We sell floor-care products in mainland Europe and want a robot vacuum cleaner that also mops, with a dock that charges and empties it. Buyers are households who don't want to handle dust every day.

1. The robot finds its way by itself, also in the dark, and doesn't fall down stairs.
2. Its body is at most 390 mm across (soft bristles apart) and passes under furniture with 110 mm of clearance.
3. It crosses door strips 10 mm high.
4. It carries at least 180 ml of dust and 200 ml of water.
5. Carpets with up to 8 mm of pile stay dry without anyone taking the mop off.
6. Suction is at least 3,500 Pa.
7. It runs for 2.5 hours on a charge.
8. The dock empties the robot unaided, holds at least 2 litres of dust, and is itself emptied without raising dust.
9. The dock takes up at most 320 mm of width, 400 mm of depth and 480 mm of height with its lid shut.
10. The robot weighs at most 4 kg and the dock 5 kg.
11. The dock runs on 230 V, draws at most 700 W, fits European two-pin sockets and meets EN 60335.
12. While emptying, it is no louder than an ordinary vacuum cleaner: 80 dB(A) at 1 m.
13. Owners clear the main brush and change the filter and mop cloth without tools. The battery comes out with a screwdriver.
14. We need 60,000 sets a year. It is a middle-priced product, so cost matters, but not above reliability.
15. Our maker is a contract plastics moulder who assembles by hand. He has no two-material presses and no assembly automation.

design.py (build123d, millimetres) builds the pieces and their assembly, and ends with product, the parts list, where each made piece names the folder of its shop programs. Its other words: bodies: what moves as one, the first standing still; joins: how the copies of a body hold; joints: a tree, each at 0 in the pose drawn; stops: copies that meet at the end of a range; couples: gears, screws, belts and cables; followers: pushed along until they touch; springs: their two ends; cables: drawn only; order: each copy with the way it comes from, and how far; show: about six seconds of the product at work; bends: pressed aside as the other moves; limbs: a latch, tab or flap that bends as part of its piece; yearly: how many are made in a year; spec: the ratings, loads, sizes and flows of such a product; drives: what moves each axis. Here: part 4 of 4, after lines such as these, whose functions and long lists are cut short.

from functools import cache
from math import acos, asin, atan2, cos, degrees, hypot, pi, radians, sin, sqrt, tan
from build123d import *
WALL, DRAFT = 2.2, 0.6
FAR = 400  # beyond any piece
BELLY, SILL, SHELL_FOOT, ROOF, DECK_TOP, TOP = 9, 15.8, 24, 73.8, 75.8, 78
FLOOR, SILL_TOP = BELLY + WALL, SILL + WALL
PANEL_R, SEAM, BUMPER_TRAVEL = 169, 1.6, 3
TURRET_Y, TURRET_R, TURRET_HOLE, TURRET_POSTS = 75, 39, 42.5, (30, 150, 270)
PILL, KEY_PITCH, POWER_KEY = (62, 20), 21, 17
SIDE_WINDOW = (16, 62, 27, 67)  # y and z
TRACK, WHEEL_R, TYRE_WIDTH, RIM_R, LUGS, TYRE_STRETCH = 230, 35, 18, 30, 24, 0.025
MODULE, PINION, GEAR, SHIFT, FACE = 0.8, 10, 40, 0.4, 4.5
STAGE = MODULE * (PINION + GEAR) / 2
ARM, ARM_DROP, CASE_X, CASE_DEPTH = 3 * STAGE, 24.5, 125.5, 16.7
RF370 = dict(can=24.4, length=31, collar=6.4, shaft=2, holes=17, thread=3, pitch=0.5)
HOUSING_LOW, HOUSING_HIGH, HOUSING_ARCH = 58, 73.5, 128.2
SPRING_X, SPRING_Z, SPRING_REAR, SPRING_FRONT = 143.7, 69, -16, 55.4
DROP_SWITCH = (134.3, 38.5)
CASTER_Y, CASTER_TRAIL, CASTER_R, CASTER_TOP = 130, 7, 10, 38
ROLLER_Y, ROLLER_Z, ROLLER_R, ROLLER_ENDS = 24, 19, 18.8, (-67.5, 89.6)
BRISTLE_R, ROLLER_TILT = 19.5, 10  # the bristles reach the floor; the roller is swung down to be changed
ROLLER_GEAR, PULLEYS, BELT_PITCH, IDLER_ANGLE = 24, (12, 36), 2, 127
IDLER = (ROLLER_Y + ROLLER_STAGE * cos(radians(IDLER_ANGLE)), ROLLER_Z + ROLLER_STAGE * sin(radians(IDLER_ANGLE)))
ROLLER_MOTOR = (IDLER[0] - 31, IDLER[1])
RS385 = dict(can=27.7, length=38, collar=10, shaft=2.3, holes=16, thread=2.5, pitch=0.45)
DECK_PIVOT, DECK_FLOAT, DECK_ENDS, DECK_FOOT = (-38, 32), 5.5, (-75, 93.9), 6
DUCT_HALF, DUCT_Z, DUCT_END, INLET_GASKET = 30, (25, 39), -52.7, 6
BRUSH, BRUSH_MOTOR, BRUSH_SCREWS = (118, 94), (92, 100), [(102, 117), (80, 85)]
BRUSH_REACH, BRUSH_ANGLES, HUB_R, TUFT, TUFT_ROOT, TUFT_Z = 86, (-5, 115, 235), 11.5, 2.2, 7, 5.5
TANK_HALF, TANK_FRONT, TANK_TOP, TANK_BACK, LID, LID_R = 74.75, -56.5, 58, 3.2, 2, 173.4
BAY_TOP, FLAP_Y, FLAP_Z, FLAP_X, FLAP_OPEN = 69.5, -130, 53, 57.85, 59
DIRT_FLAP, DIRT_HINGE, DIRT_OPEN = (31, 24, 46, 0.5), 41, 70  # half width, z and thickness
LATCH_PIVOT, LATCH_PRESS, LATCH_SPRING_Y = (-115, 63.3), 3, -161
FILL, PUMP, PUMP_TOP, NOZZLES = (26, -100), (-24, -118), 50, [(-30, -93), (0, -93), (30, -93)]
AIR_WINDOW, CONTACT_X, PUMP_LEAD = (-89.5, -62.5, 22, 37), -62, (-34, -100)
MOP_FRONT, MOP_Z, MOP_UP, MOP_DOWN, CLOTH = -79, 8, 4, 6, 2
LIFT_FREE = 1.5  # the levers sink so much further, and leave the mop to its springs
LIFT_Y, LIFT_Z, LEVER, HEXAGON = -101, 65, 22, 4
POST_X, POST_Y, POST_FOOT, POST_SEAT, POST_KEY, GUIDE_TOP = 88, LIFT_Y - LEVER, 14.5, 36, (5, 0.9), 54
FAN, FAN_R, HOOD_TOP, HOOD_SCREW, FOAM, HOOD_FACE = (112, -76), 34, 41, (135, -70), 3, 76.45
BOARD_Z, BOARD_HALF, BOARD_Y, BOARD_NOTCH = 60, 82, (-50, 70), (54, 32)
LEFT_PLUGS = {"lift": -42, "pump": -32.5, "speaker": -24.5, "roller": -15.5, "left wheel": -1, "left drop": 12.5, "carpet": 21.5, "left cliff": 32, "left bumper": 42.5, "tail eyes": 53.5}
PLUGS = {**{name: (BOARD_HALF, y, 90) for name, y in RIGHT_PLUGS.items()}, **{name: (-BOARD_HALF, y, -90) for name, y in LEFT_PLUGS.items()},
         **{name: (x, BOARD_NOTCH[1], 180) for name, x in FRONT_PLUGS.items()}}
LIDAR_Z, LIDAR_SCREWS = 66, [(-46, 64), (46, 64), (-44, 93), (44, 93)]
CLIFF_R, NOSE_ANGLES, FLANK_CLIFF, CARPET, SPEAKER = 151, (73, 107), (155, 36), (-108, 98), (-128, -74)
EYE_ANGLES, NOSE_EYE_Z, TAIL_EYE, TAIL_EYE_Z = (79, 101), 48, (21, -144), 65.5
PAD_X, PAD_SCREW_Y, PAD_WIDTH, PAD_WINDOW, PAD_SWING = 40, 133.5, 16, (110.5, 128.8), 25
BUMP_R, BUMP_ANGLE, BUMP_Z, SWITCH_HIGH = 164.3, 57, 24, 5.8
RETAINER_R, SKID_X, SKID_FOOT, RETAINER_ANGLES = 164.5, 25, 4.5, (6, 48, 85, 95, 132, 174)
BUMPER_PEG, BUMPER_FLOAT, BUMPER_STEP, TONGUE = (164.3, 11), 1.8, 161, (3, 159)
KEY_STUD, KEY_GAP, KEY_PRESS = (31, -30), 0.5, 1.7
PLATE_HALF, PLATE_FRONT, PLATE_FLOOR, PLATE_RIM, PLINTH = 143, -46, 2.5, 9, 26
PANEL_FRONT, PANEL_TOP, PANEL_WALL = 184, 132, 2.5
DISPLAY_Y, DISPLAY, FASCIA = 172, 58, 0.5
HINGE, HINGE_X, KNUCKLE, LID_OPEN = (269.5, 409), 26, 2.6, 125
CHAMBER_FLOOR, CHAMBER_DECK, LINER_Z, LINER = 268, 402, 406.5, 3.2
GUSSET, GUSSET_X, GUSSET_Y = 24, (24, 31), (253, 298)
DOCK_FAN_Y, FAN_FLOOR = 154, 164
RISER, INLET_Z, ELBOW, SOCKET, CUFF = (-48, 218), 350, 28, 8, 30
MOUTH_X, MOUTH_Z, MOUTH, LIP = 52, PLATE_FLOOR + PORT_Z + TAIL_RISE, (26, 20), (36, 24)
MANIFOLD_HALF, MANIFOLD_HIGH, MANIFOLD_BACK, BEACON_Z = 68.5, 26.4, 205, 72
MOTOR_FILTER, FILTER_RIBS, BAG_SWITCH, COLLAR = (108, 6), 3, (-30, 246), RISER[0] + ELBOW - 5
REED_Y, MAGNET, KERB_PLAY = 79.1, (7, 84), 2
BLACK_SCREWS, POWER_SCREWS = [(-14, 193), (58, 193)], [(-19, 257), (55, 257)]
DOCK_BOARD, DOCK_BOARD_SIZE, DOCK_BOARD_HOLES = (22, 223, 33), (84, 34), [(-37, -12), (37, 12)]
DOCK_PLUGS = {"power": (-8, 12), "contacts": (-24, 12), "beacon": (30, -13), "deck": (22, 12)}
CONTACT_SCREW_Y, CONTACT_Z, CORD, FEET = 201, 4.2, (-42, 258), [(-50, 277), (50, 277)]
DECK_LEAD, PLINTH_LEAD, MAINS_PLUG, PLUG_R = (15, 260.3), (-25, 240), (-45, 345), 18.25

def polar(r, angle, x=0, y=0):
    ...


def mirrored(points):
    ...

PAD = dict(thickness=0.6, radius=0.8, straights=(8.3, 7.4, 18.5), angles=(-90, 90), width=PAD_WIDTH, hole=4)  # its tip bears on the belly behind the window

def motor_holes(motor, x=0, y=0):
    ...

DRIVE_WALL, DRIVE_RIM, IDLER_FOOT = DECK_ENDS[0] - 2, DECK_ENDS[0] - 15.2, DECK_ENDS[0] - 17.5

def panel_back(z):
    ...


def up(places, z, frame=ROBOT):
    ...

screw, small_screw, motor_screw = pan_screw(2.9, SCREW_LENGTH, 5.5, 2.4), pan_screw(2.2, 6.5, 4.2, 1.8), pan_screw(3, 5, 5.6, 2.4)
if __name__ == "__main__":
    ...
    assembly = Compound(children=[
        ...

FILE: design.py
        *[p * small_screw for p in up([polar(RETAINER_R, a) for a in RETAINER_ANGLES], SILL - 2)],  # Retainer screw
    ])


# ================================================================ product
UP, DOWN, RIGHT, LEFT, AHEAD, BEHIND = [0, 0, 1], [0, 0, -1], [1, 0, 0], [-1, 0, 0], [0, 1, 0], [0, -1, 0]
WHITE, GREY, DARK, BLACK, SMOKED, NATURAL = "#f3f3f3 plastic", "#9a9a9c plastic", "#444446 plastic", "#0c0c0d plastic", "#58585a plastic", "#e9e6dc plastic"
DRIVE_OUT, DRIVE_IN = 300, -2  # how far the robot backs out before it turns round, and into the rubber mouth to be emptied
LIFT_RANGE = [-degrees(asin((MOP_DOWN + LIFT_FREE) / LEVER)), degrees(asin(MOP_UP / LEVER))]


def at(x, y, z):
    """A point of the robot, which stands on the dock's plate."""
    return [x, y, z + PLATE_FLOOR]


def copies(name, first, last=None):
    """Copies 1 to first, or first to last."""
    return [f"{name}-{k}" for k in (range(first, last + 1) if last else range(1, first + 1))]


def one(*names):
    return [f"{name}-1" for name in names]


def put(names, way=UP, travel=90):
    return {"put": [names] if isinstance(names, str) else names, "from": way, "travel": travel}


def group(name, first, *steps):
    return {"group": name, "steps": [{"put": [first] if isinstance(first, str) else first}, *steps]}


def hinge(name, on, place, axis, **more):
    return {"name": name, "type": "hinge", "on": on, "moves": name, "at": place, "axis": axis, **more}


def slide(name, on, place, axis, stroke, **more):
    return {"name": name, "type": "slide", "on": on, "moves": name, "at": place, "axis": axis, "range": stroke, **more}


def made(material, finish, *names, **more):
    return {name: {"folder": name.lower().replace(" ", "_"), "material": material, "finish": finish, **more} for name in names}


def unit(name, finish, material, grams, **more):
    return {"bought": name, "finish": finish, "material": material, "grams": grams, **more}


def standard(name, *names):
    return {n: {"bought": name} for n in names}


def tapped(motor):
    return [{"male": False, "d": motor["thread"], "pitch": motor["pitch"], "from": [*p, 0], "to": [*p, -3.5]} for p in motor_holes(motor)]


WHEEL_MOTOR = "RF-370 brushed DC motor 14.4 V 5 W, 5200 rpm, with knurled shaft, suppression capacitors and magnetic encoder"
ROLLER_DRIVE = "RS-385 brushed DC motor 14.4 V 14 W, 9000 rpm, with knurled 2.3 shaft and suppression capacitors"
BRUSH_DRIVE = "geared DC motor 14.4 V 2 W for the side brush, 50:1, 160 rpm, with suppression capacitors and felt seal"
LIDAR = "360 degree lidar scanner 5 V 2 W with belt motor, induction supply and optical index encoder"
BLOWER = "centrifugal blower with brushless motor 14.4 V 30 W, 4000 Pa, with driver and speed signal"
LIFT_DRIVE = "N20 DC motor 12 V 1 W with worm gearbox, 300:1, with suppression capacitors and Hall encoder"
LEVER_SWITCH = "microswitch 12.8 x 5.8 x 6.5 with long hinge lever"
DOCK_FAN = "vacuum fan with universal motor 230 V 650 W, 19 kPa, double insulated, with thermal cut-out and suppression capacitors"

pieces = {
    **made("ABS", DARK, "Chassis", "Bumper retainer", "Battery door", "Mop tray", "Right wheel housing", "Left wheel housing", "Right gear case", "Left gear case",
           "Right gear cover", "Left gear cover", "Wheel", "Brush deck", "Brush guard", "Drive case", "Drive cover", "Roller core", "Fan duct", "Exhaust duct", "Flap frame", "Flap"),
    **made("ABS", WHITE, "Upper shell", "Key pad", "Turret guard", "Bumper"),
    **made("ABS", WHITE, "Top panel", set=True),
    **made("ABS", "#d2d2d4 paint", "Turret cap"),
    **made("ABS", SMOKED, "Tank", "Tank lid", "Bin cover"),
    **made("PC-ABS V0", GREY, "Lid liner", "Manifold"),
    **made("TPE", "grey rubber", "Elbow"),
    **made("ABS", "#c9c9c9 plastic", "Tank grip"),
    **made("PC-ABS V0", WHITE, "Tower", "Dock lid"),
    **made("PC-ABS V0", "#b4b4b6 plastic", "Floor plate", "Bag chamber"),
    **made("PP V0", BLACK, "Fan housing"),
    **made("PC", BLACK, "Side window", "Front window"),
    **made("PC V0", BLACK, "Black panel"),
    **made("PC", DARK, "Tank latch"),
    **made("PET", "#d3dae3 plastic", "Top inlay"),
    **made("PC", "#d3dae3 plastic", "Lid fascia"),
    **made("acetal (POM)", NATURAL, "Cluster gear", "Pulley gear", "End block", "Pivot cap", "Lift lever", "Mop post"),
    **made("acetal (POM)", DARK, "Caster fork"),
    **made("PA6", NATURAL, "Motor pinion", "Output gear", "Roller gear"),
    **made("PA6", DARK, "Caster roller", "Brush hub"),
    **made("rubber NR", "black rubber", "Tyre"),
    **made("rubber CR V0", "black rubber", "Lower fan cup", "Upper fan cup"),
    **made("rubber EPDM", "black rubber", "Bumper strip", "Riser sleeve", "Suction mouth"),
    **made("rubber", "grey rubber", "Roller blade", "Squeegee", "Dirt flap"),
    **made("silicone", "grey rubber", "Fill plug"),
    **made("foam", "black foam", "Fan seal", "Duct gasket", "Inlet gasket", "Bin seal", "Lid gasket"),
    **made("foam V0", "black foam", "Motor filter"),
    **made("felt V0", "grey felt", "Acoustic pad"),
    **made("fabric", "#77797c fabric", "Mop cloth"),
    **made("PVC", GREY, "Riser"),
    **made("stainless steel 304", "stainless steel", "Lift shaft", "Latch spring"),
    **made("mild steel S235", "zinc steel", "Counterweight"),
    **made("spring steel", "steel", "Arm spring", "Mop spring"),
    **made("stainless spring steel 301", "stainless steel", "Bumper spring", flexible=True),
    **made("brass C260", "nickel", "Charging pad"),
    **made("phosphor bronze", "nickel", "Dock contact", flexible=True),
    **made("FR4", "green", "Main board", "Dock board"),
    **standard("TAPPING 2.9x9.5", "Contact screw", "Plinth screw", "Tower screw", "Fan housing screw", "Chamber screw", "Wheel screw", "Housing screw", "Caster screw", "Pivot screw",
               "Fan duct screw", "Mop screw", "Unit screw", "Pad screw", "Board screw", "Lidar screw", "Panel screw", "Shell screw", "Door screw"),
    **standard("TAPPING 2.2x6.5", "Liner screw", "Gear cover screw", "Drive case screw", "Drive cover screw", "Brush screw", "Spring screw", "Retainer screw"),
    **standard("ISO7045 M3x5", "Wheel motor screw"),
    **standard("ISO7045 M2.5x5", "Roller motor screw"),
    **standard("BEARING 688", "Bearing inner ring", "Bearing outer ring"),
    **standard("TAPPING 2x10", "Switch screw"),
    **standard("ISO2338 2.5x20", "Gear pin", "Pulley pin"),
    **{name: unit("stainless pin 2.5 x 18, knurled at one end", "stainless steel", "stainless steel 304", 0.7) for name in ("Caster pin", "Latch pin", "Flap pin")},
    "Hinge pin": unit("stainless pin 2.5 x 12, knurled at one end", "stainless steel", "stainless steel 304", 0.5),
    **standard("FOOT 10x3", "Foot"),
    **standard("MAGNET 6x3", "Lid magnet"),
    "Caster washer": unit("wide washer ISO 7093 M3", "zinc steel", "steel", 0.4),
    **{name: unit("sintered bronze bush 10 x 13 x 8, oil filled", "bronze", "bronze", 3) for name in ("Wheel bush", "Roller bush")},
    "Wheel motor": unit(WHEEL_MOTOR, "zinc steel", "steel", 44, threads=tapped(RF370)),
    "Wheel motor rotor": unit(WHEEL_MOTOR, "steel", "steel", 18),
    "Roller motor": unit(ROLLER_DRIVE, "zinc steel", "steel", 58, threads=tapped(RS385)),
    "Roller motor rotor": unit(ROLLER_DRIVE, "steel", "steel", 26),
    "Motor pulley": unit("GT2 pulley, 12 teeth, flanged, press bore 2.3", "brass", "brass", 2),
    "Belt": unit("GT2 toothed belt 112 x 6", "black rubber", "rubber", 1),
    "Bristle row": unit("nylon bristle strip, 9 high", "black plastic", "PA6", 3, flexible=True),
    "Bristle tuft": unit("nylon bristle tuft, 80 long", "black plastic", "PA6", 0.5, flexible=True),
    "Side brush motor": unit(BRUSH_DRIVE, DARK, "ABS", 62),
    "Side brush shaft": unit(BRUSH_DRIVE, NATURAL, "acetal (POM)", 3),
    "Lidar": unit(LIDAR, BLACK, "ABS", 110),
    "Lidar rotor": unit(LIDAR, BLACK, "ABS", 60),
    "Blower": unit(BLOWER, BLACK, "PA6-GF30", 130),
    "Blower impeller": unit(BLOWER, GREY, "PA6-GF30", 45),
    "Lift motor": unit(LIFT_DRIVE, "zinc steel", "steel", 24),
    "Lift motor output": unit(LIFT_DRIVE, "brass", "brass", 3),
    "Dock fan": unit(DOCK_FAN, "zinc steel", "steel", 720),
    "Dock fan rotor": unit(DOCK_FAN, "aluminium", "steel", 380),
    "Battery": unit("Li-ion battery pack 14.4 V 5.2 Ah, 4S2P 18650, with protection board and thermistor", "#2f7fd0 plastic", "PVC", 400),
    "Laser sensor": unit("3D line laser obstacle sensor 5 V", BLACK, "ABS", 22),
    "Wall sensor": unit("infrared wall sensor 3.3 V", BLACK, "ABS", 5),
    "Cliff sensor": unit("infrared cliff sensor 3.3 V", BLACK, "ABS", 3),
    "Nose eye": unit("infrared docking receiver 3.3 V, 38 kHz", BLACK, "ABS", 2),
    "Tail eye": unit("infrared docking transceiver 3.3 V, 38 kHz", BLACK, "ABS", 2),
    "Carpet sensor": unit("ultrasonic carpet sensor 5 V", "aluminium", "aluminium", 6),
    "Speaker": unit("speaker 28 mm, 8 ohm 1 W", BLACK, "ABS", 9),
    **{name: unit(LEVER_SWITCH, BLACK, "PBT-GF30", 1) for name in ("Bumper switch", "Drop switch", "Bag switch")},
    **{f"{name} switch lever": unit(LEVER_SWITCH, "stainless steel", "stainless spring steel 301", 0.1, flexible=True) for name in ("Bumper", "Drop", "Bag")},
    "Key switch": unit("tactile switch 6 x 6 x 5", BLACK, "PA6", 0.3),
    "Spring pins": unit("two-pole spring pin connector", BLACK, "PA6", 1),
    "Tank contacts": unit("two-pole target connector", "gold", "PA6", 1),
    "Pump": unit("sealed micro diaphragm pump 5 V 1 W with check valve", NATURAL, "PP", 16),
    "Nozzle pipe": unit("silicone drip pipe with three nozzles", "grey rubber", "silicone", 1),
    "Filter": unit("pleated HEPA filter with mesh and rubber frame", "white rubber", "rubber", 12),
    "Flap spring": unit("torsion spring 0.4 x 3.6, 10 turns, wound 60 degrees open", "stainless steel", "stainless steel 304", 0.1, flexible=True),
    "Dust bag": unit("nonwoven dust bag 2.5 l with collar", "white fabric", "fabric", 35),
    "Power unit": unit("enclosed power unit 230 V to 24 V 1.2 A, double insulated, with 5 A fuse and fan relay", BLACK, "PC V0", 210),
    "Cord clamp": unit("strain-relief bush for flat cord", BLACK, "PA6", 2),
    "Mains plug": unit("two-pole contour plug CEE 7/17, 250 V 16 A, moulded on its cord", WHITE, "PVC", 35),
    "Beacon": unit("infrared docking beacon with receiver 5 V, 38 kHz", BLACK, "ABS", 5),
    "Lid switch": unit("reed switch", BLACK, "ABS", 2),
    "Deck connector": unit("six-pole panel connector, keyed, with a socket on each side", NATURAL, "PA6", 2),
    "Display": unit("round LED status display 5 V", "#cfdde0 plastic", "PC", 28),
}

bodies = {
    "dock": one("Floor plate"),
    "dock lid": one("Dock lid", "Lid liner", "Lid fascia", "Lid gasket", "Display", "Lid magnet") + copies("Liner screw", 4),
    "dock fan": one("Dock fan rotor"),
    "robot": one("Chassis", "Upper shell", "Top panel", "Top inlay", "Key pad", "Turret guard", "Turret cap", "Bumper retainer", "Bumper spring", "Battery door", "Battery", "Main board",
                 "Lidar", "Laser sensor", "Carpet sensor", "Speaker", "Spring pins", "Right wheel housing", "Left wheel housing", "Side brush motor", "Fan duct", "Exhaust duct",
                 "Duct gasket", "Blower", "Fan duct screw", "Lift motor", "Spring screw", "Counterweight")
    + [c for name, count in (("Charging pad", 2), ("Key switch", 3), ("Cliff sensor", 4), ("Bumper switch", 2), ("Switch screw", 2), ("Drop switch", 2), ("Drop switch lever", 2),
                             ("Bumper switch lever", 2), ("Tail eye", 2), ("Arm spring", 2), ("Housing screw", 6), ("Pivot cap", 2),
                             ("Pivot screw", 2), ("Fan seal", 2), ("Mop spring", 2), ("Unit screw", 6), ("Pad screw", 2), ("Board screw", 4), ("Lidar screw", 4), ("Panel screw", 6),
                             ("Shell screw", 6), ("Door screw", 2), ("Retainer screw", 6)) for c in copies(name, count)],
    "bumper": one("Bumper", "Side window", "Front window", "Bumper strip", "Wall sensor") + copies("Nose eye", 2),
    "caster": one("Caster fork", "Caster pin", "Caster washer", "Caster screw"),
    "caster roller": one("Caster roller"),
    "brush deck": one("Brush deck", "Brush guard", "Squeegee", "Drive case", "Drive cover", "End block", "Bearing inner ring", "Roller motor", "Belt", "Pulley pin", "Roller bush")
    + copies("Roller motor screw", 2) + copies("Drive case screw", 3) + copies("Drive cover screw", 3),
    "roller": one("Roller gear", "Roller core", "Bearing outer ring") + copies("Roller blade", 2) + copies("Bristle row", 2),
    "pulley gear": one("Pulley gear"),
    "roller motor": one("Roller motor rotor", "Motor pulley"),
    "side brush": one("Side brush shaft", "Brush hub", "Brush screw") + copies("Bristle tuft", 3),
    "lidar": one("Lidar rotor"),
    "blower": one("Blower impeller"),
    "mop lift": one("Lift shaft", "Lift motor output") + copies("Lift lever", 2),
    "mop": one("Mop tray", "Mop cloth") + copies("Mop post", 2) + copies("Mop screw", 2),
    "tank": one("Tank", "Tank lid", "Tank grip", "Bin cover", "Bin seal", "Inlet gasket", "Dirt flap", "Fill plug", "Latch pin", "Latch spring", "Filter", "Pump", "Nozzle pipe", "Tank contacts")
    + copies("Flap frame", 2) + copies("Flap pin", 2) + copies("Flap spring", 2),
    "tank latch": one("Tank latch"),
    "right flap": ["Flap-1"],
    "left flap": ["Flap-2"],
}

joins = [
    ["Manifold-1", "Black panel-1", "glue"], ["Riser-1", "Manifold-1", "glue"], ["Elbow-1", "Riser-1", "press"], *[[c, "Black panel-1", "snap"] for c in copies("Suction mouth", 2)],
    ["Beacon-1", "Black panel-1", "glue"], ["Cord clamp-1", "Floor plate-1", "snap"], ["Motor filter-1", "Bag chamber-1", "press"],
    *[[c, "Bag chamber-1", "glue"] for c in one("Lid switch", "Bag switch", "Deck connector")],
    ["Lid fascia-1", "Dock lid-1", "glue"], ["Display-1", "Dock lid-1", "glue"], ["Lid gasket-1", "Lid liner-1", "glue"], ["Lid magnet-1", "Lid liner-1", "glue"],
    ["Riser sleeve-1", "Riser-1", "press"], ["Dust bag-1", "Elbow-1", "press"], ["Dock fan-1", "Upper fan cup-1", "press"], ["Upper fan cup-1", "Fan housing-1", "press"],
    *[[c, "Bag chamber-1", "press"] for c in copies("Hinge pin", 2)], *[[c, "Tower-1", "glue"] for c in copies("Acoustic pad", 2)], *[[c, "Floor plate-1", "glue"] for c in copies("Foot", 2)],
    ["Top inlay-1", "Top panel-1", "glue"], ["Top panel-1", "Key pad-1", "stake"], ["Turret cap-1", "Turret guard-1", "glue"],
    *[[c, "Bumper-1", "glue"] for c in one("Side window", "Front window", "Bumper strip")], ["Wall sensor-1", "Side window-1", "glue"],
    *[[c, "Front window-1", "glue"] for c in copies("Nose eye", 2)], *[[c, "Upper shell-1", "glue"] for c in copies("Tail eye", 2)],
    *[[c, "Chassis-1", "glue"] for c in copies("Cliff sensor", 4) + one("Carpet sensor", "Speaker", "Spring pins", "Counterweight")],
    *[[c, "Main board-1", "solder"] for c in copies("Key switch", 3)],
    ["Caster pin-1", "Caster fork-1", "press"], ["Roller bush-1", "Drive case-1", "press"], ["Pulley pin-1", "Drive case-1", "press"],
    ["Brush guard-1", "Brush deck-1", "snap"], ["Squeegee-1", "Brush guard-1", "glue"], ["Bearing inner ring-1", "End block-1", "press"], ["Bearing outer ring-1", "Roller core-1", "press"],
    ["Motor pulley-1", "Roller motor rotor-1", "press"], *[[c, "Roller core-1", "glue"] for c in copies("Roller blade", 2)],
    *[[c, "Roller core-1", "glue"] for c in copies("Bristle row", 2)],  # each row is a line of tufts, anchored in drilled holes with staples
    *[[c, "Brush hub-1", "press"] for c in copies("Bristle tuft", 3)],  # a staple is driven in with each tuft
    ["Duct gasket-1", "Fan duct-1", "glue"], ["Exhaust duct-1", "Blower-1", "glue"], ["Fan seal-1", "Fan duct-1", "glue"], ["Fan seal-2", "Blower-1", "glue"],
    ["Tank lid-1", "Tank-1", "weld"],  # ultrasonic, on a ridge that melts away and isn't drawn
    *[[c, "Tank lid-1", "press"] for c in one("Bin seal", "Fill plug", "Latch pin")], ["Bin seal-1", "Bin cover-1", "glue"], ["Tank contacts-1", "Tank lid-1", "glue"],
    *[[c, "Tank-1", "glue"] for c in copies("Flap frame", 2) + one("Inlet gasket", "Dirt flap", "Tank grip")],  # the cement also closes the gaps round the frames
    *[[c, "Tank-1", "press"] for c in one("Filter", "Nozzle pipe")], *[[f"Flap pin-{k}", f"Flap frame-{k}", "press"] for k in (1, 2)],
    ["Mop cloth-1", "Mop tray-1", "glue"],  # it peels off for washing: only its hook-and-loop tape is stuck to the tray
    *[[c, "Lift shaft-1", "press"] for c in copies("Lift lever", 2)],
]

CLEAR_OF_DOCK = {"travel.slide": DRIVE_OUT}
joints = [
    hinge("dock lid", "dock", [0, *HINGE], LEFT, range=[0, LID_OPEN], holds_by="hand"),
    hinge("dock fan", "dock", [0, DOCK_FAN_Y, 210], UP),
    {"name": "travel", "type": "turn-slide", "on": "dock", "moves": "robot", "at": at(0, 0, 0), "axis": BEHIND, "about": UP, "range": {"slide": [DRIVE_IN, DRIVE_OUT], "turn": [0, 180]},
     "after": CLEAR_OF_DOCK, "lifts_off": True, "comes_out": True},
    slide("bumper", "robot", at(0, BUMPER_PEG[1], ROOF), BEHIND, [0, BUMPER_TRAVEL]),
    hinge("caster", "robot", at(0, CASTER_Y, 32), UP),
    hinge("caster roller", "caster", at(0, CASTER_Y - CASTER_TRAIL, CASTER_R), RIGHT),
    hinge("brush deck", "robot", at(0, *DECK_PIVOT), RIGHT, range=[0, DECK_FLOAT], holds_by="load"),
    hinge("roller", "brush deck", at(0, ROLLER_Y, ROLLER_Z), RIGHT),
    hinge("pulley gear", "brush deck", at(DRIVE_WALL - 6, *IDLER), RIGHT),
    hinge("roller motor", "brush deck", at(DECK_ENDS[0], *ROLLER_MOTOR), RIGHT),
    hinge("side brush", "robot", at(*BRUSH, SILL_TOP), UP, after=CLEAR_OF_DOCK),
    hinge("lidar", "robot", at(0, TURRET_Y, LIDAR_Z), UP),
    hinge("blower", "robot", at(*FAN, 62), UP),
    hinge("mop lift", "robot", at(0, LIFT_Y, LIFT_Z), LEFT, range=LIFT_RANGE),
    slide("mop", "robot", at(POST_X, POST_Y, 45), UP, [-MOP_DOWN, MOP_UP]),
    slide("tank", "robot", at(0, -110, SILL_TOP), BEHIND, [0, 125], comes_out=True, after={"tank latch": LATCH_PRESS}),
    hinge("tank latch", "tank", at(0, *LATCH_PIVOT), RIGHT, range=[0, LATCH_PRESS]),
    hinge("right flap", "tank", at(FLAP_X, FLAP_Y, FLAP_Z), LEFT, range=[0, FLAP_OPEN]),
    hinge("left flap", "tank", at(-FLAP_X, FLAP_Y, FLAP_Z), LEFT, range=[0, FLAP_OPEN]),
]
stops = [
    {"joint": "dock lid", "at": LID_OPEN, "between": ["Dock lid-1", "Bag chamber-1"]},
    *[{"joint": "bumper", "at": end, "between": ["Bumper-1", "Upper shell-1"]} for end in (0, BUMPER_TRAVEL)],
    {"joint": "brush deck", "at": 0, "between": ["Brush deck-1", "Chassis-1"]},
    {"joint": "brush deck", "at": DECK_FLOAT, "between": ["Brush guard-1", "Chassis-1"]},
    {"joint": "tank latch", "at": 0, "between": ["Tank latch-1", "Tank lid-1"]},
    {"joint": "tank latch", "at": LATCH_PRESS, "between": ["Tank latch-1", "Tank-1"]},
]
couples = [
    {"follows": "pulley gear", "drive": "roller", "ratio": -ROLLER_GEAR / PINION, "between": ["Pulley gear-1", "Roller gear-1"]},
    {"follows": "roller motor", "drive": "pulley gear", "between": ["Motor pulley-1", "Pulley gear-1"], "belt": "Belt-1"},
]
drives = [
    {"joint": "roller", "by": ["Roller motor-1", "Roller motor rotor-1"], "rated": 0.08, "peak": 0.25, "speed": 7500},
    {"joint": "side brush", "by": ["Side brush motor-1", "Side brush shaft-1"], "rated": 0.05, "peak": 0.15, "speed": 960},
    {"joint": "lidar", "by": ["Lidar-1", "Lidar rotor-1"], "rated": 0.005, "peak": 0.01, "speed": 1980},
    {"joint": "blower", "by": ["Blower-1", "Blower impeller-1"], "rated": 0.012, "peak": 0.02, "speed": 108000},
    {"joint": "mop lift", "by": ["Lift motor-1", "Lift motor output-1"], "rated": 0.2, "peak": 0.45, "speed": 60},
    {"joint": "dock fan", "by": ["Dock fan-1", "Dock fan rotor-1"], "rated": 0.12, "peak": 0.2, "speed": 180000},
]
springs = [{"copy": "Latch spring-1", "from": ["tank", at(0, LATCH_SPRING_Y, TANK_TOP + LID)], "to": ["tank latch", at(0, LATCH_SPRING_Y, TOP - 2)]}]
arm_groups = []
for k, (side, s) in enumerate((("right", 1), ("left", -1)), 1):
    case, cover, housing = one(*(f"{side.title()} {name}" for name in ("gear case", "gear cover", "wheel housing")))
    arm, wheel, first, second, motor, flap = (f"{side} {name}" for name in ("arm", "wheel", "first gear", "second gear", "motor", "flap"))
    gears, pins, outward, inward = copies("Cluster gear", 2 * k - 1, 2 * k), copies("Gear pin", 3 * k - 2, 3 * k), [s, 0, 0], [-s, 0, 0]
    motor_screws, cover_screws = copies("Wheel motor screw", 2 * k - 1, 2 * k), copies("Gear cover screw", 4 * k - 3, 4 * k)
    bodies |= {
        arm: [case, cover, f"Wheel motor-{k}", f"Wheel bush-{k}", *pins, *motor_screws, *cover_screws],
        wheel: [f"{name}-{k}" for name in ("Wheel", "Tyre", "Output gear", "Wheel screw")],
        second: gears[1:], first: gears[:1], motor: [f"Wheel motor rotor-{k}", f"Motor pinion-{k}"],
    }
    joins += [[f"Wheel bush-{k}", case, "press"], [pins[0], case, "press"], [pins[1], case, "press"], [pins[2], cover, "press"],
              [f"Motor pinion-{k}", f"Wheel motor rotor-{k}", "press"], [f"Tyre-{k}", f"Wheel-{k}", "press"]]
    joints += [hinge(arm, "robot", at(s * CASE_X, ARM, WHEEL_R), RIGHT, range=[0, ARM_DROP], holds_by="load", lifted=True, after=CLEAR_OF_DOCK),
               *(hinge(name, arm, at(s * (CASE_X + 7), n * STAGE, WHEEL_R), RIGHT) for n, name in enumerate((wheel, second, first, motor)))]
    stops += [{"joint": arm, "at": 0, "between": [case, housing]}, {"joint": arm, "at": ARM_DROP, "between": [cover, housing]},
              *({"joint": flap, "at": end, "between": [f"Flap-{k}", f"Flap frame-{k}"]} for end in (0, FLAP_OPEN))]
    train = [(wheel, f"Output gear-{k}"), (second, gears[1]), (first, gears[0]), (motor, f"Motor pinion-{k}")]
    couples += [{"follows": b, "drive": a, "ratio": -GEAR / PINION, "between": [q, p]} for (a, p), (b, q) in zip(train, train[1:])]
    drives.append({"joint": wheel, "by": [f"Wheel motor-{k}", f"Wheel motor rotor-{k}"], "rated": 0.15, "peak": 0.5, "speed": 480})
    springs += [
        {"copy": f"Arm spring-{k}", "from": ["robot", at(s * SPRING_X, SPRING_REAR, SPRING_Z)], "to": [arm, at(s * SPRING_X, SPRING_FRONT, SPRING_Z)]},
        {"copy": f"Mop spring-{k}", "from": ["robot", at(s * POST_X, POST_Y, POST_SEAT)], "to": ["mop", at(s * POST_X, POST_Y, POST_FOOT)]},
        {"copy": f"Flap spring-{k}", "from": ["tank", at(s * FLAP_X + 2.4, FLAP_Y + 2.4, FLAP_Z + 4.4)], "to": [flap, at(s * FLAP_X - 2.4, FLAP_Y + 0.8, FLAP_Z - 12)]},
    ]
    arm_groups += [
        group(f"{side} cover", cover, put(pins[2], inward, 20)),
        group(f"{side} tyre", f"Wheel-{k}", put(f"Tyre-{k}", outward, 20)),
        group(arm, case, put(f"Wheel bush-{k}", inward, 12), put(pins[:2], outward, 20), put([f"Wheel motor-{k}", f"Wheel motor rotor-{k}"], inward, 50), put(motor_screws, outward, 15),
              put(f"Output gear-{k}", outward, 35), put(gears[1], outward, 20), put(gears[0], outward, 15), put(f"Motor pinion-{k}", outward, 10), put(f"@{side} cover", outward, 22),
              put(cover_screws, outward, 10), put(f"@{side} tyre", inward, 25), put(f"Wheel screw-{k}", inward, 15)),
        group(flap, f"Flap frame-{k}", put(f"Flap-{k}", BEHIND, 12), put(f"Flap spring-{k}", BEHIND, 12), put(f"Flap pin-{k}", RIGHT, 25)),
    ]

# the gears and their pins are greased as they go in
order = [
    *arm_groups,
    group("caster", "Caster fork-1", put("Caster roller-1", DOWN, 25), put("Caster pin-1", RIGHT, 30)),
    group("roller", "Roller core-1", *(put(f"Roller blade-{k}", [0, *polar(1, IDLER_ANGLE + turn)], 12) for k, turn in ((1, 90), (2, 270))),
          *(put(f"Bristle row-{k}", [0, *polar(1, IDLER_ANGLE + turn)], 12) for k, turn in ((1, 0), (2, 180))),
          put(one("Bearing inner ring", "Bearing outer ring"), RIGHT, 10), put("End block-1", RIGHT, 15)),
    group("brush guard", "Brush guard-1", put("Squeegee-1", AHEAD, 10)),
    group("drive case", "Drive case-1", put("Roller bush-1", LEFT, 25), put("Pulley pin-1", LEFT, 25), put(one("Roller motor", "Roller motor rotor"), RIGHT, 20),
          put(copies("Roller motor screw", 2), LEFT, 20)),
    group("brush deck", "Brush deck-1", put("@drive case", LEFT, 45), put(copies("Drive case screw", 3), LEFT, 20), put("Roller gear-1", LEFT, 32),
          put("Pulley gear-1", LEFT, 20), put("Motor pulley-1", LEFT, 12), {"put": ["Belt-1"], "in_place": "wound"}, put("Drive cover-1", LEFT, 12), put(copies("Drive cover screw", 3), LEFT, 10),
          {"put": ["@roller"], "turn": {"at": at(ROLLER_ENDS[0] + 4.5, ROLLER_Y, ROLLER_Z), "axis": AHEAD, "angle": ROLLER_TILT}, "path": [[8, 0, -8 * tan(radians(ROLLER_TILT))], [0, 0, -45]]}),
    group("side brush", "Brush hub-1", *(put(f"Bristle tuft-{k}", [*polar(1, a), 0], 10) for k, a in enumerate(BRUSH_ANGLES, 1))),
    group("fan duct", "Fan duct-1", put("Duct gasket-1", LEFT, 10), put("Fan seal-1", UP, 10)),
    group("blower", one("Blower", "Blower impeller"), put("Exhaust duct-1", RIGHT, 10), put("Fan seal-2", UP, 10)),
    group("mop lift", "Lift shaft-1", put("Lift lever-1", RIGHT, 15), put("Lift lever-2", LEFT, 30), put(one("Lift motor", "Lift motor output"), LEFT, 20)),
    group("main board", "Main board-1", put(copies("Key switch", 3), UP, 10)),
    group("bin cover", "Bin cover-1", put("Bin seal-1", DOWN, 10)),
    group("tank", "Tank-1", put("Nozzle pipe-1", UP, 45), put("Pump-1", UP, 45), put(["@right flap"], UP, 45), put(["@left flap"], UP, 45),
          {"put": ["Dirt flap-1"], "path": [[0, -3, 0], [0, 0, 45]]}, put("Tank grip-1", DOWN, 15),
          put("Tank lid-1", UP, 15),  # welded bare, so that the horn bears over every seam
          put("Tank contacts-1", UP, 10), put("Latch spring-1", UP, 20), put("Tank latch-1", UP, 25), put("Latch pin-1", RIGHT, 25),
          {"put": ["Filter-1"], "path": [[-5, 0, 0], [0, 0, 65]]}, put(["@bin cover"], UP, 10), put("Fill plug-1", UP, 10), put("Inlet gasket-1", AHEAD, 10)),
    group("top panel", "Top panel-1", put("Top inlay-1", UP, 10), put("Key pad-1", DOWN, 15)),
    group("top", "Upper shell-1", put("Bumper-1", UP, 65), put("Side window-1", LEFT, 15), put("Wall sensor-1", LEFT, 15), put("Front window-1", BEHIND, 15), put("Bumper strip-1", AHEAD, 20),
          put(copies("Nose eye", 2), BEHIND, 15), put(copies("Tail eye", 2), DOWN, 55), put("@top panel", UP, 15), put(copies("Panel screw", 6), DOWN, 55)),
    group("robot", "Chassis-1", {"put": copies("Charging pad", 2), "turn": {"at": at(0, PAD_WINDOW[0], BELLY), "axis": RIGHT, "angle": PAD_SWING}, "path": [[0, *polar(3, PAD_SWING)], [0, 0, 90]]},
          put(copies("Pad screw", 2)), put(copies("Cliff sensor", 4) + one("Carpet sensor", "Speaker", "Spring pins")),
          put(copies("Bumper switch", 2) + copies("Bumper switch lever", 2)), put(copies("Switch screw", 2)), put("@caster", DOWN, 40), put("Caster washer-1"), put("Caster screw-1"), put("Bumper spring-1"), put("Spring screw-1"),
          put("@right arm"), put("@left arm"), put(one("Right wheel housing", "Left wheel housing")), put(copies("Housing screw", 6)), put(copies("Drop switch", 2) + copies("Drop switch lever", 2)),
          put(copies("Arm spring", 2)),
          put("@brush deck"), put(copies("Pivot cap", 2)), put(copies("Pivot screw", 2)), put("@brush guard", DOWN, 25),
          put("@fan duct"), put("Fan duct screw-1", DOWN, 20), put("@blower"), put(one("Side brush motor", "Side brush shaft")), put("Laser sensor-1"), put("@mop lift"), put(copies("Unit screw", 6)),
          put("Counterweight-1"), put(copies("Mop post", 2)), put("@main board"), put(copies("Board screw", 4)), put(one("Lidar", "Lidar rotor")), put("Turret guard-1"), put(copies("Lidar screw", 4)), put("Turret cap-1"),
          put("@tank", BEHIND, 130), put("@top"), put(copies("Shell screw", 6), DOWN, 70), put("Bumper retainer-1", DOWN, 20), put(copies("Retainer screw", 6), DOWN, 20),
          put("Battery-1", DOWN, 55), put("Battery door-1", DOWN, 20), put(copies("Door screw", 2), DOWN, 25), put(copies("Mop spring", 2), DOWN, 35), put("Mop tray-1", DOWN, 25),
          put(copies("Mop screw", 2), DOWN, 25), put("Mop cloth-1", DOWN, 10), put("@side brush", DOWN, 15), put("Brush screw-1", DOWN, 15)),
    group("black panel", "Black panel-1", put("Manifold-1", AHEAD, 60), put("Beacon-1", AHEAD, 20)),
    group("riser", "Riser-1", put("Riser sleeve-1", UP, 80)),
    group("bag chamber", "Bag chamber-1", put(one("Lid switch", "Deck connector"), DOWN, 140), {"put": one("Bag switch", "Bag switch lever"), "path": [[0, -3, 0], [0, 0, 70]]}),
    group("liner", "Lid liner-1", put("Lid magnet-1", UP, 10), put("Lid gasket-1", DOWN, 10)),
    group("dock lid", "Dock lid-1", put("Display-1", DOWN, 25), put("Lid fascia-1", UP, 10), put("@liner", DOWN, 20), put(copies("Liner screw", 4), DOWN, 15)),
    {"put": ["Floor plate-1"]}, put(copies("Foot", 2), DOWN, 10), put(copies("Dock contact", 2), DOWN, 15), put(copies("Contact screw", 2), DOWN, 15),
    put(one("Cord clamp", "Power unit", "Dock board")), put(copies("Plinth screw", 4), UP, 50), put("Tower-1", UP, 70), put("@black panel", UP, 390),
    put(copies("Tower screw", 6), DOWN, 40), put("@riser", UP, 390), put(copies("Suction mouth", 2), BEHIND, 130),
    *({"put": [f"Acoustic pad-{k}"], "path": [[-s * 2, 0, 0], [0, 0, 250]]} for k, s in ((1, 1), (2, -1))),
    put("Fan housing-1", UP, 250), put(copies("Fan housing screw", 4), UP, 260), put("Lower fan cup-1", UP, 250), put(one("Dock fan", "Dock fan rotor"), UP, 250), put("Upper fan cup-1", UP, 170),
    put("@bag chamber", UP, 150), put(copies("Chamber screw", 3), UP, 160), put("Motor filter-1", UP, 140), put("Elbow-1", UP, 115),
    {"put": ["Dust bag-1"], "path": [[6, 0, 0], [0, 0, 145]]}, put("@dock lid", UP, 30),
    put("Hinge pin-1", RIGHT, 15), put("Hinge pin-2", LEFT, 15), put("Mains plug-1", UP, 20), put("@robot", BEHIND, 400),
]


def lead(d, finish, body, *corners, to=None, last=2):
    """A cable round these corners, bent to 3.2 diameters or more; its last points may lie on another body."""
    points = [Vector(*c) for c in corners]
    ways = [(b - a).normalized() for a, b in zip(points, points[1:])]
    stops = [(points[0], ways[0])]
    for point, before, after in zip(points[1:], ways, ways[1:]):
        back = 3.2 * d * tan(radians(before.get_angle(after)) / 2)
        stops += [(point - before * back, before), (point + after * back, after)]
    stops.append((points[-1], ways[-1]))
    lift = Vector(0, 0, 0 if body == "dock" else PLATE_FLOOR)
    return {"d": d, "finish": finish, "through": [[to if to and k >= len(stops) - last else body, [round(v, 2) for v in point + lift], [round(v, 3) for v in way]] for k, (point, way) in enumerate(stops)]}


def from_board(name, d, finish, reach, *corners, **more):
    """A flat lead that leaves its plug on the main board by reach, and goes on."""
    x, y, turn = PLUGS[name]
    return lead(d, finish, "robot", *((*polar(out, turn - 90, x, y), WIRE_Z) for out in (-1, reach)), *corners, **more)


def from_dock_board(name, d, finish, height, *corners, **more):
    x, y = (a + b for a, b in zip(DOCK_BOARD, DOCK_PLUGS[name]))
    return lead(d, finish, "dock", (x, y, DOCK_BOARD[2] + 7), (x, y, height), *corners, **more)


def drop_on(place, start, end):
    return [(*place, start), (*place, end)]


def eye_plug(angle):
    return [(*polar(r, angle), NOSE_EYE_Z + 2) for r in (156, 164.5)]


# The boards' firmware is not part of the design; what is said of switches and stops here is what it must do.
# Rails of the robot: the pack gives 14.4 V and 6 A at most through an 8 A fuse. Pack or dock, whichever is higher, feeds a TPS5430 (5 V, 1.5 A), and that an AMS1117 (3.3 V, 0.5 A).
#   The middle key or the dock starts the TPS5430; the controller holds it on, and shuts a main switch to the motors. Off, the robot draws 0.05 mA
#   charging pads: 24 V, 1.1 A from the dock; a BQ24610 charges to 16.8 V at 1.3 A by itself, from a flat pack too, and reads the thermistor on the third core of the pack's lead
#   wheel motors and their encoders: a DRV8870 each, limited to 0.4 A, which is 0.5 N m; six cores, which enter on the arm's pivot
#   mop lift and its Hall encoder: a DRV8870, limited to 0.5 A; five cores
#   roller (1 A), side brush (0.15 A) and pump (5 V, 0.2 A, over the spring pins): an AO3400A and a diode each; two cores. A shunt under each brush senses a jam; the side brush has a PTC too
#   blower: 14.4 V, 2.1 A (2.5 A from a low pack), speed command and speed signal; four cores on a 3 A plug. Speaker: a PAM8302A; two cores
#   lidar (5 V, 0.4 A) and line laser (5 V, 0.2 A): a serial port each; four cores. Cliff, wall and carpet sensors: analogue inputs
#   nose eyes (three cores each) and tail eyes (four): inputs by which it steers on the beacon, ahead or astern; the tail eyes also send, and ask the dock for its fan
#   bumper and wheel-drop switches (two cores each) and the three keys: inputs; a dropped wheel or the middle key opens the main switch
# Rails of the dock: 230 V through the power unit's 5 A fuse; its relay switches the fan (650 W) when the robot asks, if the lid is shut and a bag is in;
#   its 24 V, 1.2 A feeds the dock board, which makes 5 V for the beacon (four cores) and the display (four), and switches the contacts on only for the robot's load, which it finds by short pulses
#   one harness of six cores serves display, lid switch and bag switch. It is plugged on the board before the tower goes on, and its loop lets it reach the deck connector above the rim
# Each wire below is a flat lead with all its cores and a keyed plug; it is drawn as one round of its thickness, without the plug
WIRE_Z = BOARD_Z + 4.1
NOSE_WAY = [(39.5, 54, 60), (39.5, 80, 60), (38, 104, 58)]
ROUND_CHAMBER = [(*polar(41.5, a, -35.5, 120.8), CHAMBER_DECK - 3) for a in (180, 202, 225, 248, 270)]
RED, BLUE, YELLOW, SHEATH = "red rubber", "blue rubber", "yellow rubber", "black rubber"
cables = [
    from_board("battery", 2.4, RED, 9, (91, 66, 69), (80, 91, 69), (65.5, 91, 69), (65.5, 91, 27)),
    from_board("blower", 1.5, RED, 6, (88, -58, WIRE_Z), (*polar(21, 143, *FAN), WIRE_Z)),
    from_board("side brush", 1.4, RED, 18.5, (100.5, 10, WIRE_Z), (100.5, 30, 57), (100.5, 80, 57), *drop_on(BRUSH_MOTOR, 58, SILL_TOP + 34)),
    from_board("wall", 1.2, YELLOW, 11, (93, 82, WIRE_Z), (128, 82, 66), (150, 72, 66), (152, 50, 65.5), *drop_on((158, 36), 65, SIDE_WINDOW[3] - 8), to="bumper", last=3),
    from_board("lift", 1.2, RED, 12, (-94, LIFT_Y + 42, WIRE_Z)),
    from_board("pump", 1, RED, 5, (-87, LEFT_PLUGS["pump"], 71.5), *drop_on((CONTACT_X, -53.5), 71.5, 66)),
    from_board("speaker", 1.2, BLUE, 16, (-98, -50, 52), (-114, -56, 40), *drop_on((SPEAKER[0], SPEAKER[1] + 13), 34, 23)),
    from_board("roller", 1.4, RED, 6, (-88, LEFT_PLUGS["roller"], 55), *drop_on((-39, ROLLER_MOTOR[0]), 55, ROLLER_MOTOR[1] + 13.8), to="brush deck", last=1),
    from_board("carpet", 1.2, YELLOW, 11, (-93, 84, WIRE_Z), *drop_on(CARPET, 56, FLOOR + 12)),
    from_board("lidar", 1.2, YELLOW, 11, (*polar(37, 225, 0, TURRET_Y), WIRE_Z)),
    from_board("laser", 1.2, YELLOW, 16, (-39.5, 60, WIRE_Z), (-39.5, 80, WIRE_Z), (-37, 100, WIRE_Z), (-33, 155, 52), (-22, 155, 52)),
    from_board("nose eyes", 1.2, YELLOW, 8, *NOSE_WAY, (36, 142, 54), *eye_plug(EYE_ANGLES[0]), to="bumper", last=1),
    from_board("nose eyes", 1.2, YELLOW, 8, *NOSE_WAY, (38, 147, 62), (-28, 147, 62), *eye_plug(EYE_ANGLES[1]), to="bumper", last=1),
    *(from_board("tail eyes", 1.2, YELLOW, 6, (-88, LEFT_PLUGS["tail eyes"], 72), (-74, 45, 72), (-70, -20, 72), (-45, -48, 72), (x, -85, 72), (x, y + 4, 72)) for x, y in mirrored([TAIL_EYE])),
    lead(1, RED, "tank", (CONTACT_X, TANK_FRONT - 6, 61.2), (CONTACT_X, PUMP_LEAD[1], 61.2), *drop_on(PUMP_LEAD, 61.2, 54.2), *drop_on(PUMP, 54.2, PUMP_TOP)),
    lead(3, "clear", "tank", (PUMP[0], -100, 22.1), (PUMP[0], -105, 22.1), (PUMP[0], PUMP[1] + 7.4, 30)),  # silicone tube
    lead(3.4, "white rubber", "dock", (POWER_SCREWS[0][0] + 5, CORD[1], 50), *drop_on(CORD, 50, 4.5), (0, 280, 4.5), (0, 318, 4.5), (MAINS_PLUG[0] + 30, MAINS_PLUG[1], PLUG_R), (*MAINS_PLUG, PLUG_R)),  # flat cord, 2 x 0.75 mm2, drawn short
    lead(3, SHEATH, "dock", *drop_on((10, 255), PLINTH + 34, 100), *drop_on((0, DOCK_FAN_Y + 30.5), 148, 176)),
    from_dock_board("power", 1.5, RED, 52, (14, POWER_SCREWS[0][1] - 16, 52)),
    from_dock_board("beacon", 1.2, YELLOW, BEACON_Z, (8, 208, BEACON_Z), (8, panel_back(BEACON_Z) + 8, BEACON_Z)),

    from_dock_board("deck", 1.6, YELLOW, 75, (45, 278, 115), (45, 282, 385), (-15, 282, 385), (-15, 282, 290), (DECK_LEAD[0], 275, 290), *drop_on(DECK_LEAD, 370, CHAMBER_DECK - 7)),
    lead(1.2, BLUE, "dock", *((x, DECK_LEAD[1], CHAMBER_DECK - drop) for x, drop in ((DECK_LEAD[0] - 7.5, 3), (-4, 6), (-17, GUSSET + 3), (-35, GUSSET + 3), (-52, 6))),
         (-77, 236, CHAMBER_DECK - 3), *ROUND_CHAMBER, (-10, REED_Y, CHAMBER_DECK - 3)),
    lead(1.2, BLUE, "dock", *drop_on((DECK_LEAD[0] - 4, DECK_LEAD[1]), CHAMBER_DECK - 7, 370), (BAG_SWITCH[0], 262, 258), *drop_on(BAG_SWITCH, 258, 320), *drop_on((BAG_SWITCH[0], 248), 334, INLET_Z - 6.4)),
    lead(1.2, YELLOW, "dock", *drop_on(DECK_LEAD, CHAMBER_DECK + 3.4, 418), (-24, 247, 418), (0, 238, 418), (0, DISPLAY_Y + 33.4, 419), to="dock lid", last=6),
]
for side, s in (("right", 1), ("left", -1)):
    across = lambda *corners: [(s * x, y, z) for x, y, z in corners]
    (x, y), switch_end = FLANK_CLIFF, polar(5.3, BUMP_ANGLE - 90, *polar(BUMP_R, BUMP_ANGLE))
    cables += [
        from_board(f"{side} wheel", 1.5, SHEATH, 16.2, *across((98.2, 44, WIRE_Z), *drop_on((92.5, ARM), 54, WHEEL_R), (97.8, ARM, WHEEL_R)), to=f"{side} arm", last=1),
        from_board(f"{side} drop", 1.2, BLUE, 13.5, *across((95.5, 50, WIRE_Z), (112, 50, 69), (DROP_SWITCH[0] - 4.5, 50, 69), *drop_on((DROP_SWITCH[0] - 4.5, DROP_SWITCH[1] + 1.5), 69, HOUSING_LOW + 5.8))),
        from_board(f"{side} cliff", 1.2, YELLOW, 8.5, *across((90.5, 72, WIRE_Z), (140, 72, 61), (152.3, 62, 60), (153, 56, 26), (x, y + 7.05, 26))),
        from_board(f"{side} cliff", 1.2, YELLOW, 8.5, *across((90.5, 84, WIRE_Z), (78, 110, 58), (74, 128, 40), *drop_on(polar(CLIFF_R, NOSE_ANGLES[0]), 40, FLOOR + 11))),
        from_board(f"{side} bumper", 1.2, BLUE, 6, *across((88, 82, WIRE_Z), (74, 110, 62), (80, 126, 50), *drop_on(switch_end, 44, BUMP_Z + SWITCH_HIGH))),
        from_board("pads", 1.2, RED if s > 0 else SHEATH, 16, (39.5, 60, WIRE_Z), (39.5, 80, WIRE_Z), (37, 106, 62), (32, 116, 36), (s * 36, 116 + 4 * s, 35), *drop_on((s * (PAD_X + 5.5), PAD_SCREW_Y), 34, SILL_TOP + PAD["thickness"])),
        from_dock_board("contacts", 1.2, RED if s > 0 else SHEATH, 48, *drop_on(PLINTH_LEAD, 48, 12), *drop_on((s * (PAD_X + 4.5), CONTACT_SCREW_Y + 4), 12, CONTACT_Z)),
    ]

ROLL = degrees(DRIVE_OUT / WHEEL_R)  # the wheels' turn for the way out
SPIN = 180 * TRACK / 2 / WHEEL_R  # and for turning round

product = {
    "name": "Robot vacuum and mop with auto-empty dock",
    "yearly": 60000,
    "pieces": pieces, "bodies": bodies, "joins": joins, "joints": joints, "stops": stops, "couples": couples, "drives": drives, "springs": springs,
    "limbs": [{"name": "keys", "of": "Key pad-1", "box": [[-PILL[0], KEY_STUD[1] + 4, BOARD_Z], [PILL[0], PILL[1], TOP + 1]], "at": at(0, KEY_STUD[1] + 4, DECK_TOP - 0.6), "axis": LEFT, "range": [0, KEY_PRESS]},
              {"name": "dirt flap", "of": "Dirt flap-1", "box": [[-FAR, 0, -1], [FAR, DIRT_HINGE, 1]], "at": at(0, TANK_FRONT - WALL - 0.6, DIRT_HINGE), "axis": LEFT, "range": [0, DIRT_OPEN]}],
    "followers": [{"joint": "mop", "between": ["Mop post-1", "Lift lever-1"], "toward": -1}],
    "bends": [["Bumper spring-1", "Bumper-1"], *([c, "Charging pad-" + c[-1]] for c in copies("Dock contact", 2)), *([c, "Floor plate-1"] for c in copies("Bristle row", 2) + copies("Bristle tuft", 3)),
              ["Inlet gasket-1", "Brush deck-1"], ["Drop switch lever-1", "Right gear cover-1"], ["Drop switch lever-2", "Left gear cover-1"],
              *([c, "Bumper-1"] for c in copies("Bumper switch lever", 2))],
    "cables": cables,
    "order": order,
    "show": [
        {"move": {"travel.slide": DRIVE_OUT, "right wheel": ROLL, "left wheel": ROLL, "caster roller": ROLL * WHEEL_R / CASTER_R, "caster": 180, "lidar": 720}, "seconds": 2},
        {"move": {"mop lift": LIFT_RANGE[0], "lidar": 1080, "blower": 720, "dirt flap": DIRT_OPEN}, "seconds": 0.6},
        {"move": {"travel.turn": 180, "right wheel": ROLL - SPIN, "left wheel": ROLL + SPIN, "caster": 90, "lidar": 1800, "blower": 2880, "roller": 1440, "side brush": 720}, "seconds": 2},
        {"move": {"mop lift": LIFT_RANGE[1], "lidar": 2160, "dirt flap": 0}, "seconds": 0.6},
        {"move": {"travel.slide": DRIVE_IN, "right wheel": 2 * ROLL - SPIN, "left wheel": 2 * ROLL + SPIN, "caster": 180, "lidar": 2880}, "seconds": 1.5},
        {"move": {"dock fan": 3600, "right flap": FLAP_OPEN, "left flap": FLAP_OPEN, "dirt flap": DIRT_OPEN}, "seconds": 0.5},
        {"move": {"dock lid": 80, "right flap": 0, "left flap": 0, "dirt flap": 0}, "seconds": 1},
    ],
    "spec": {"grams": 3400 + 4200, "size": [None, None, 430], "volts": 230, "watts": 700, "run_hours": 2.5, "flows": [
        {"of": "air", "in": at(0, 2, sum(DUCT_Z) / 2), "out": at(0, -78, 48), "open": {"dirt flap": DIRT_OPEN}, "bore": 10},  # from the roller into the dust chamber
        *({"of": "air", "in": [x, PANEL_FRONT, MOUTH_Z], "out": [0, RISER[1], INLET_Z], "bore": 14} for x in (MOUTH_X, -MOUTH_X)),  # from each mouth into the bag
    ]},
}
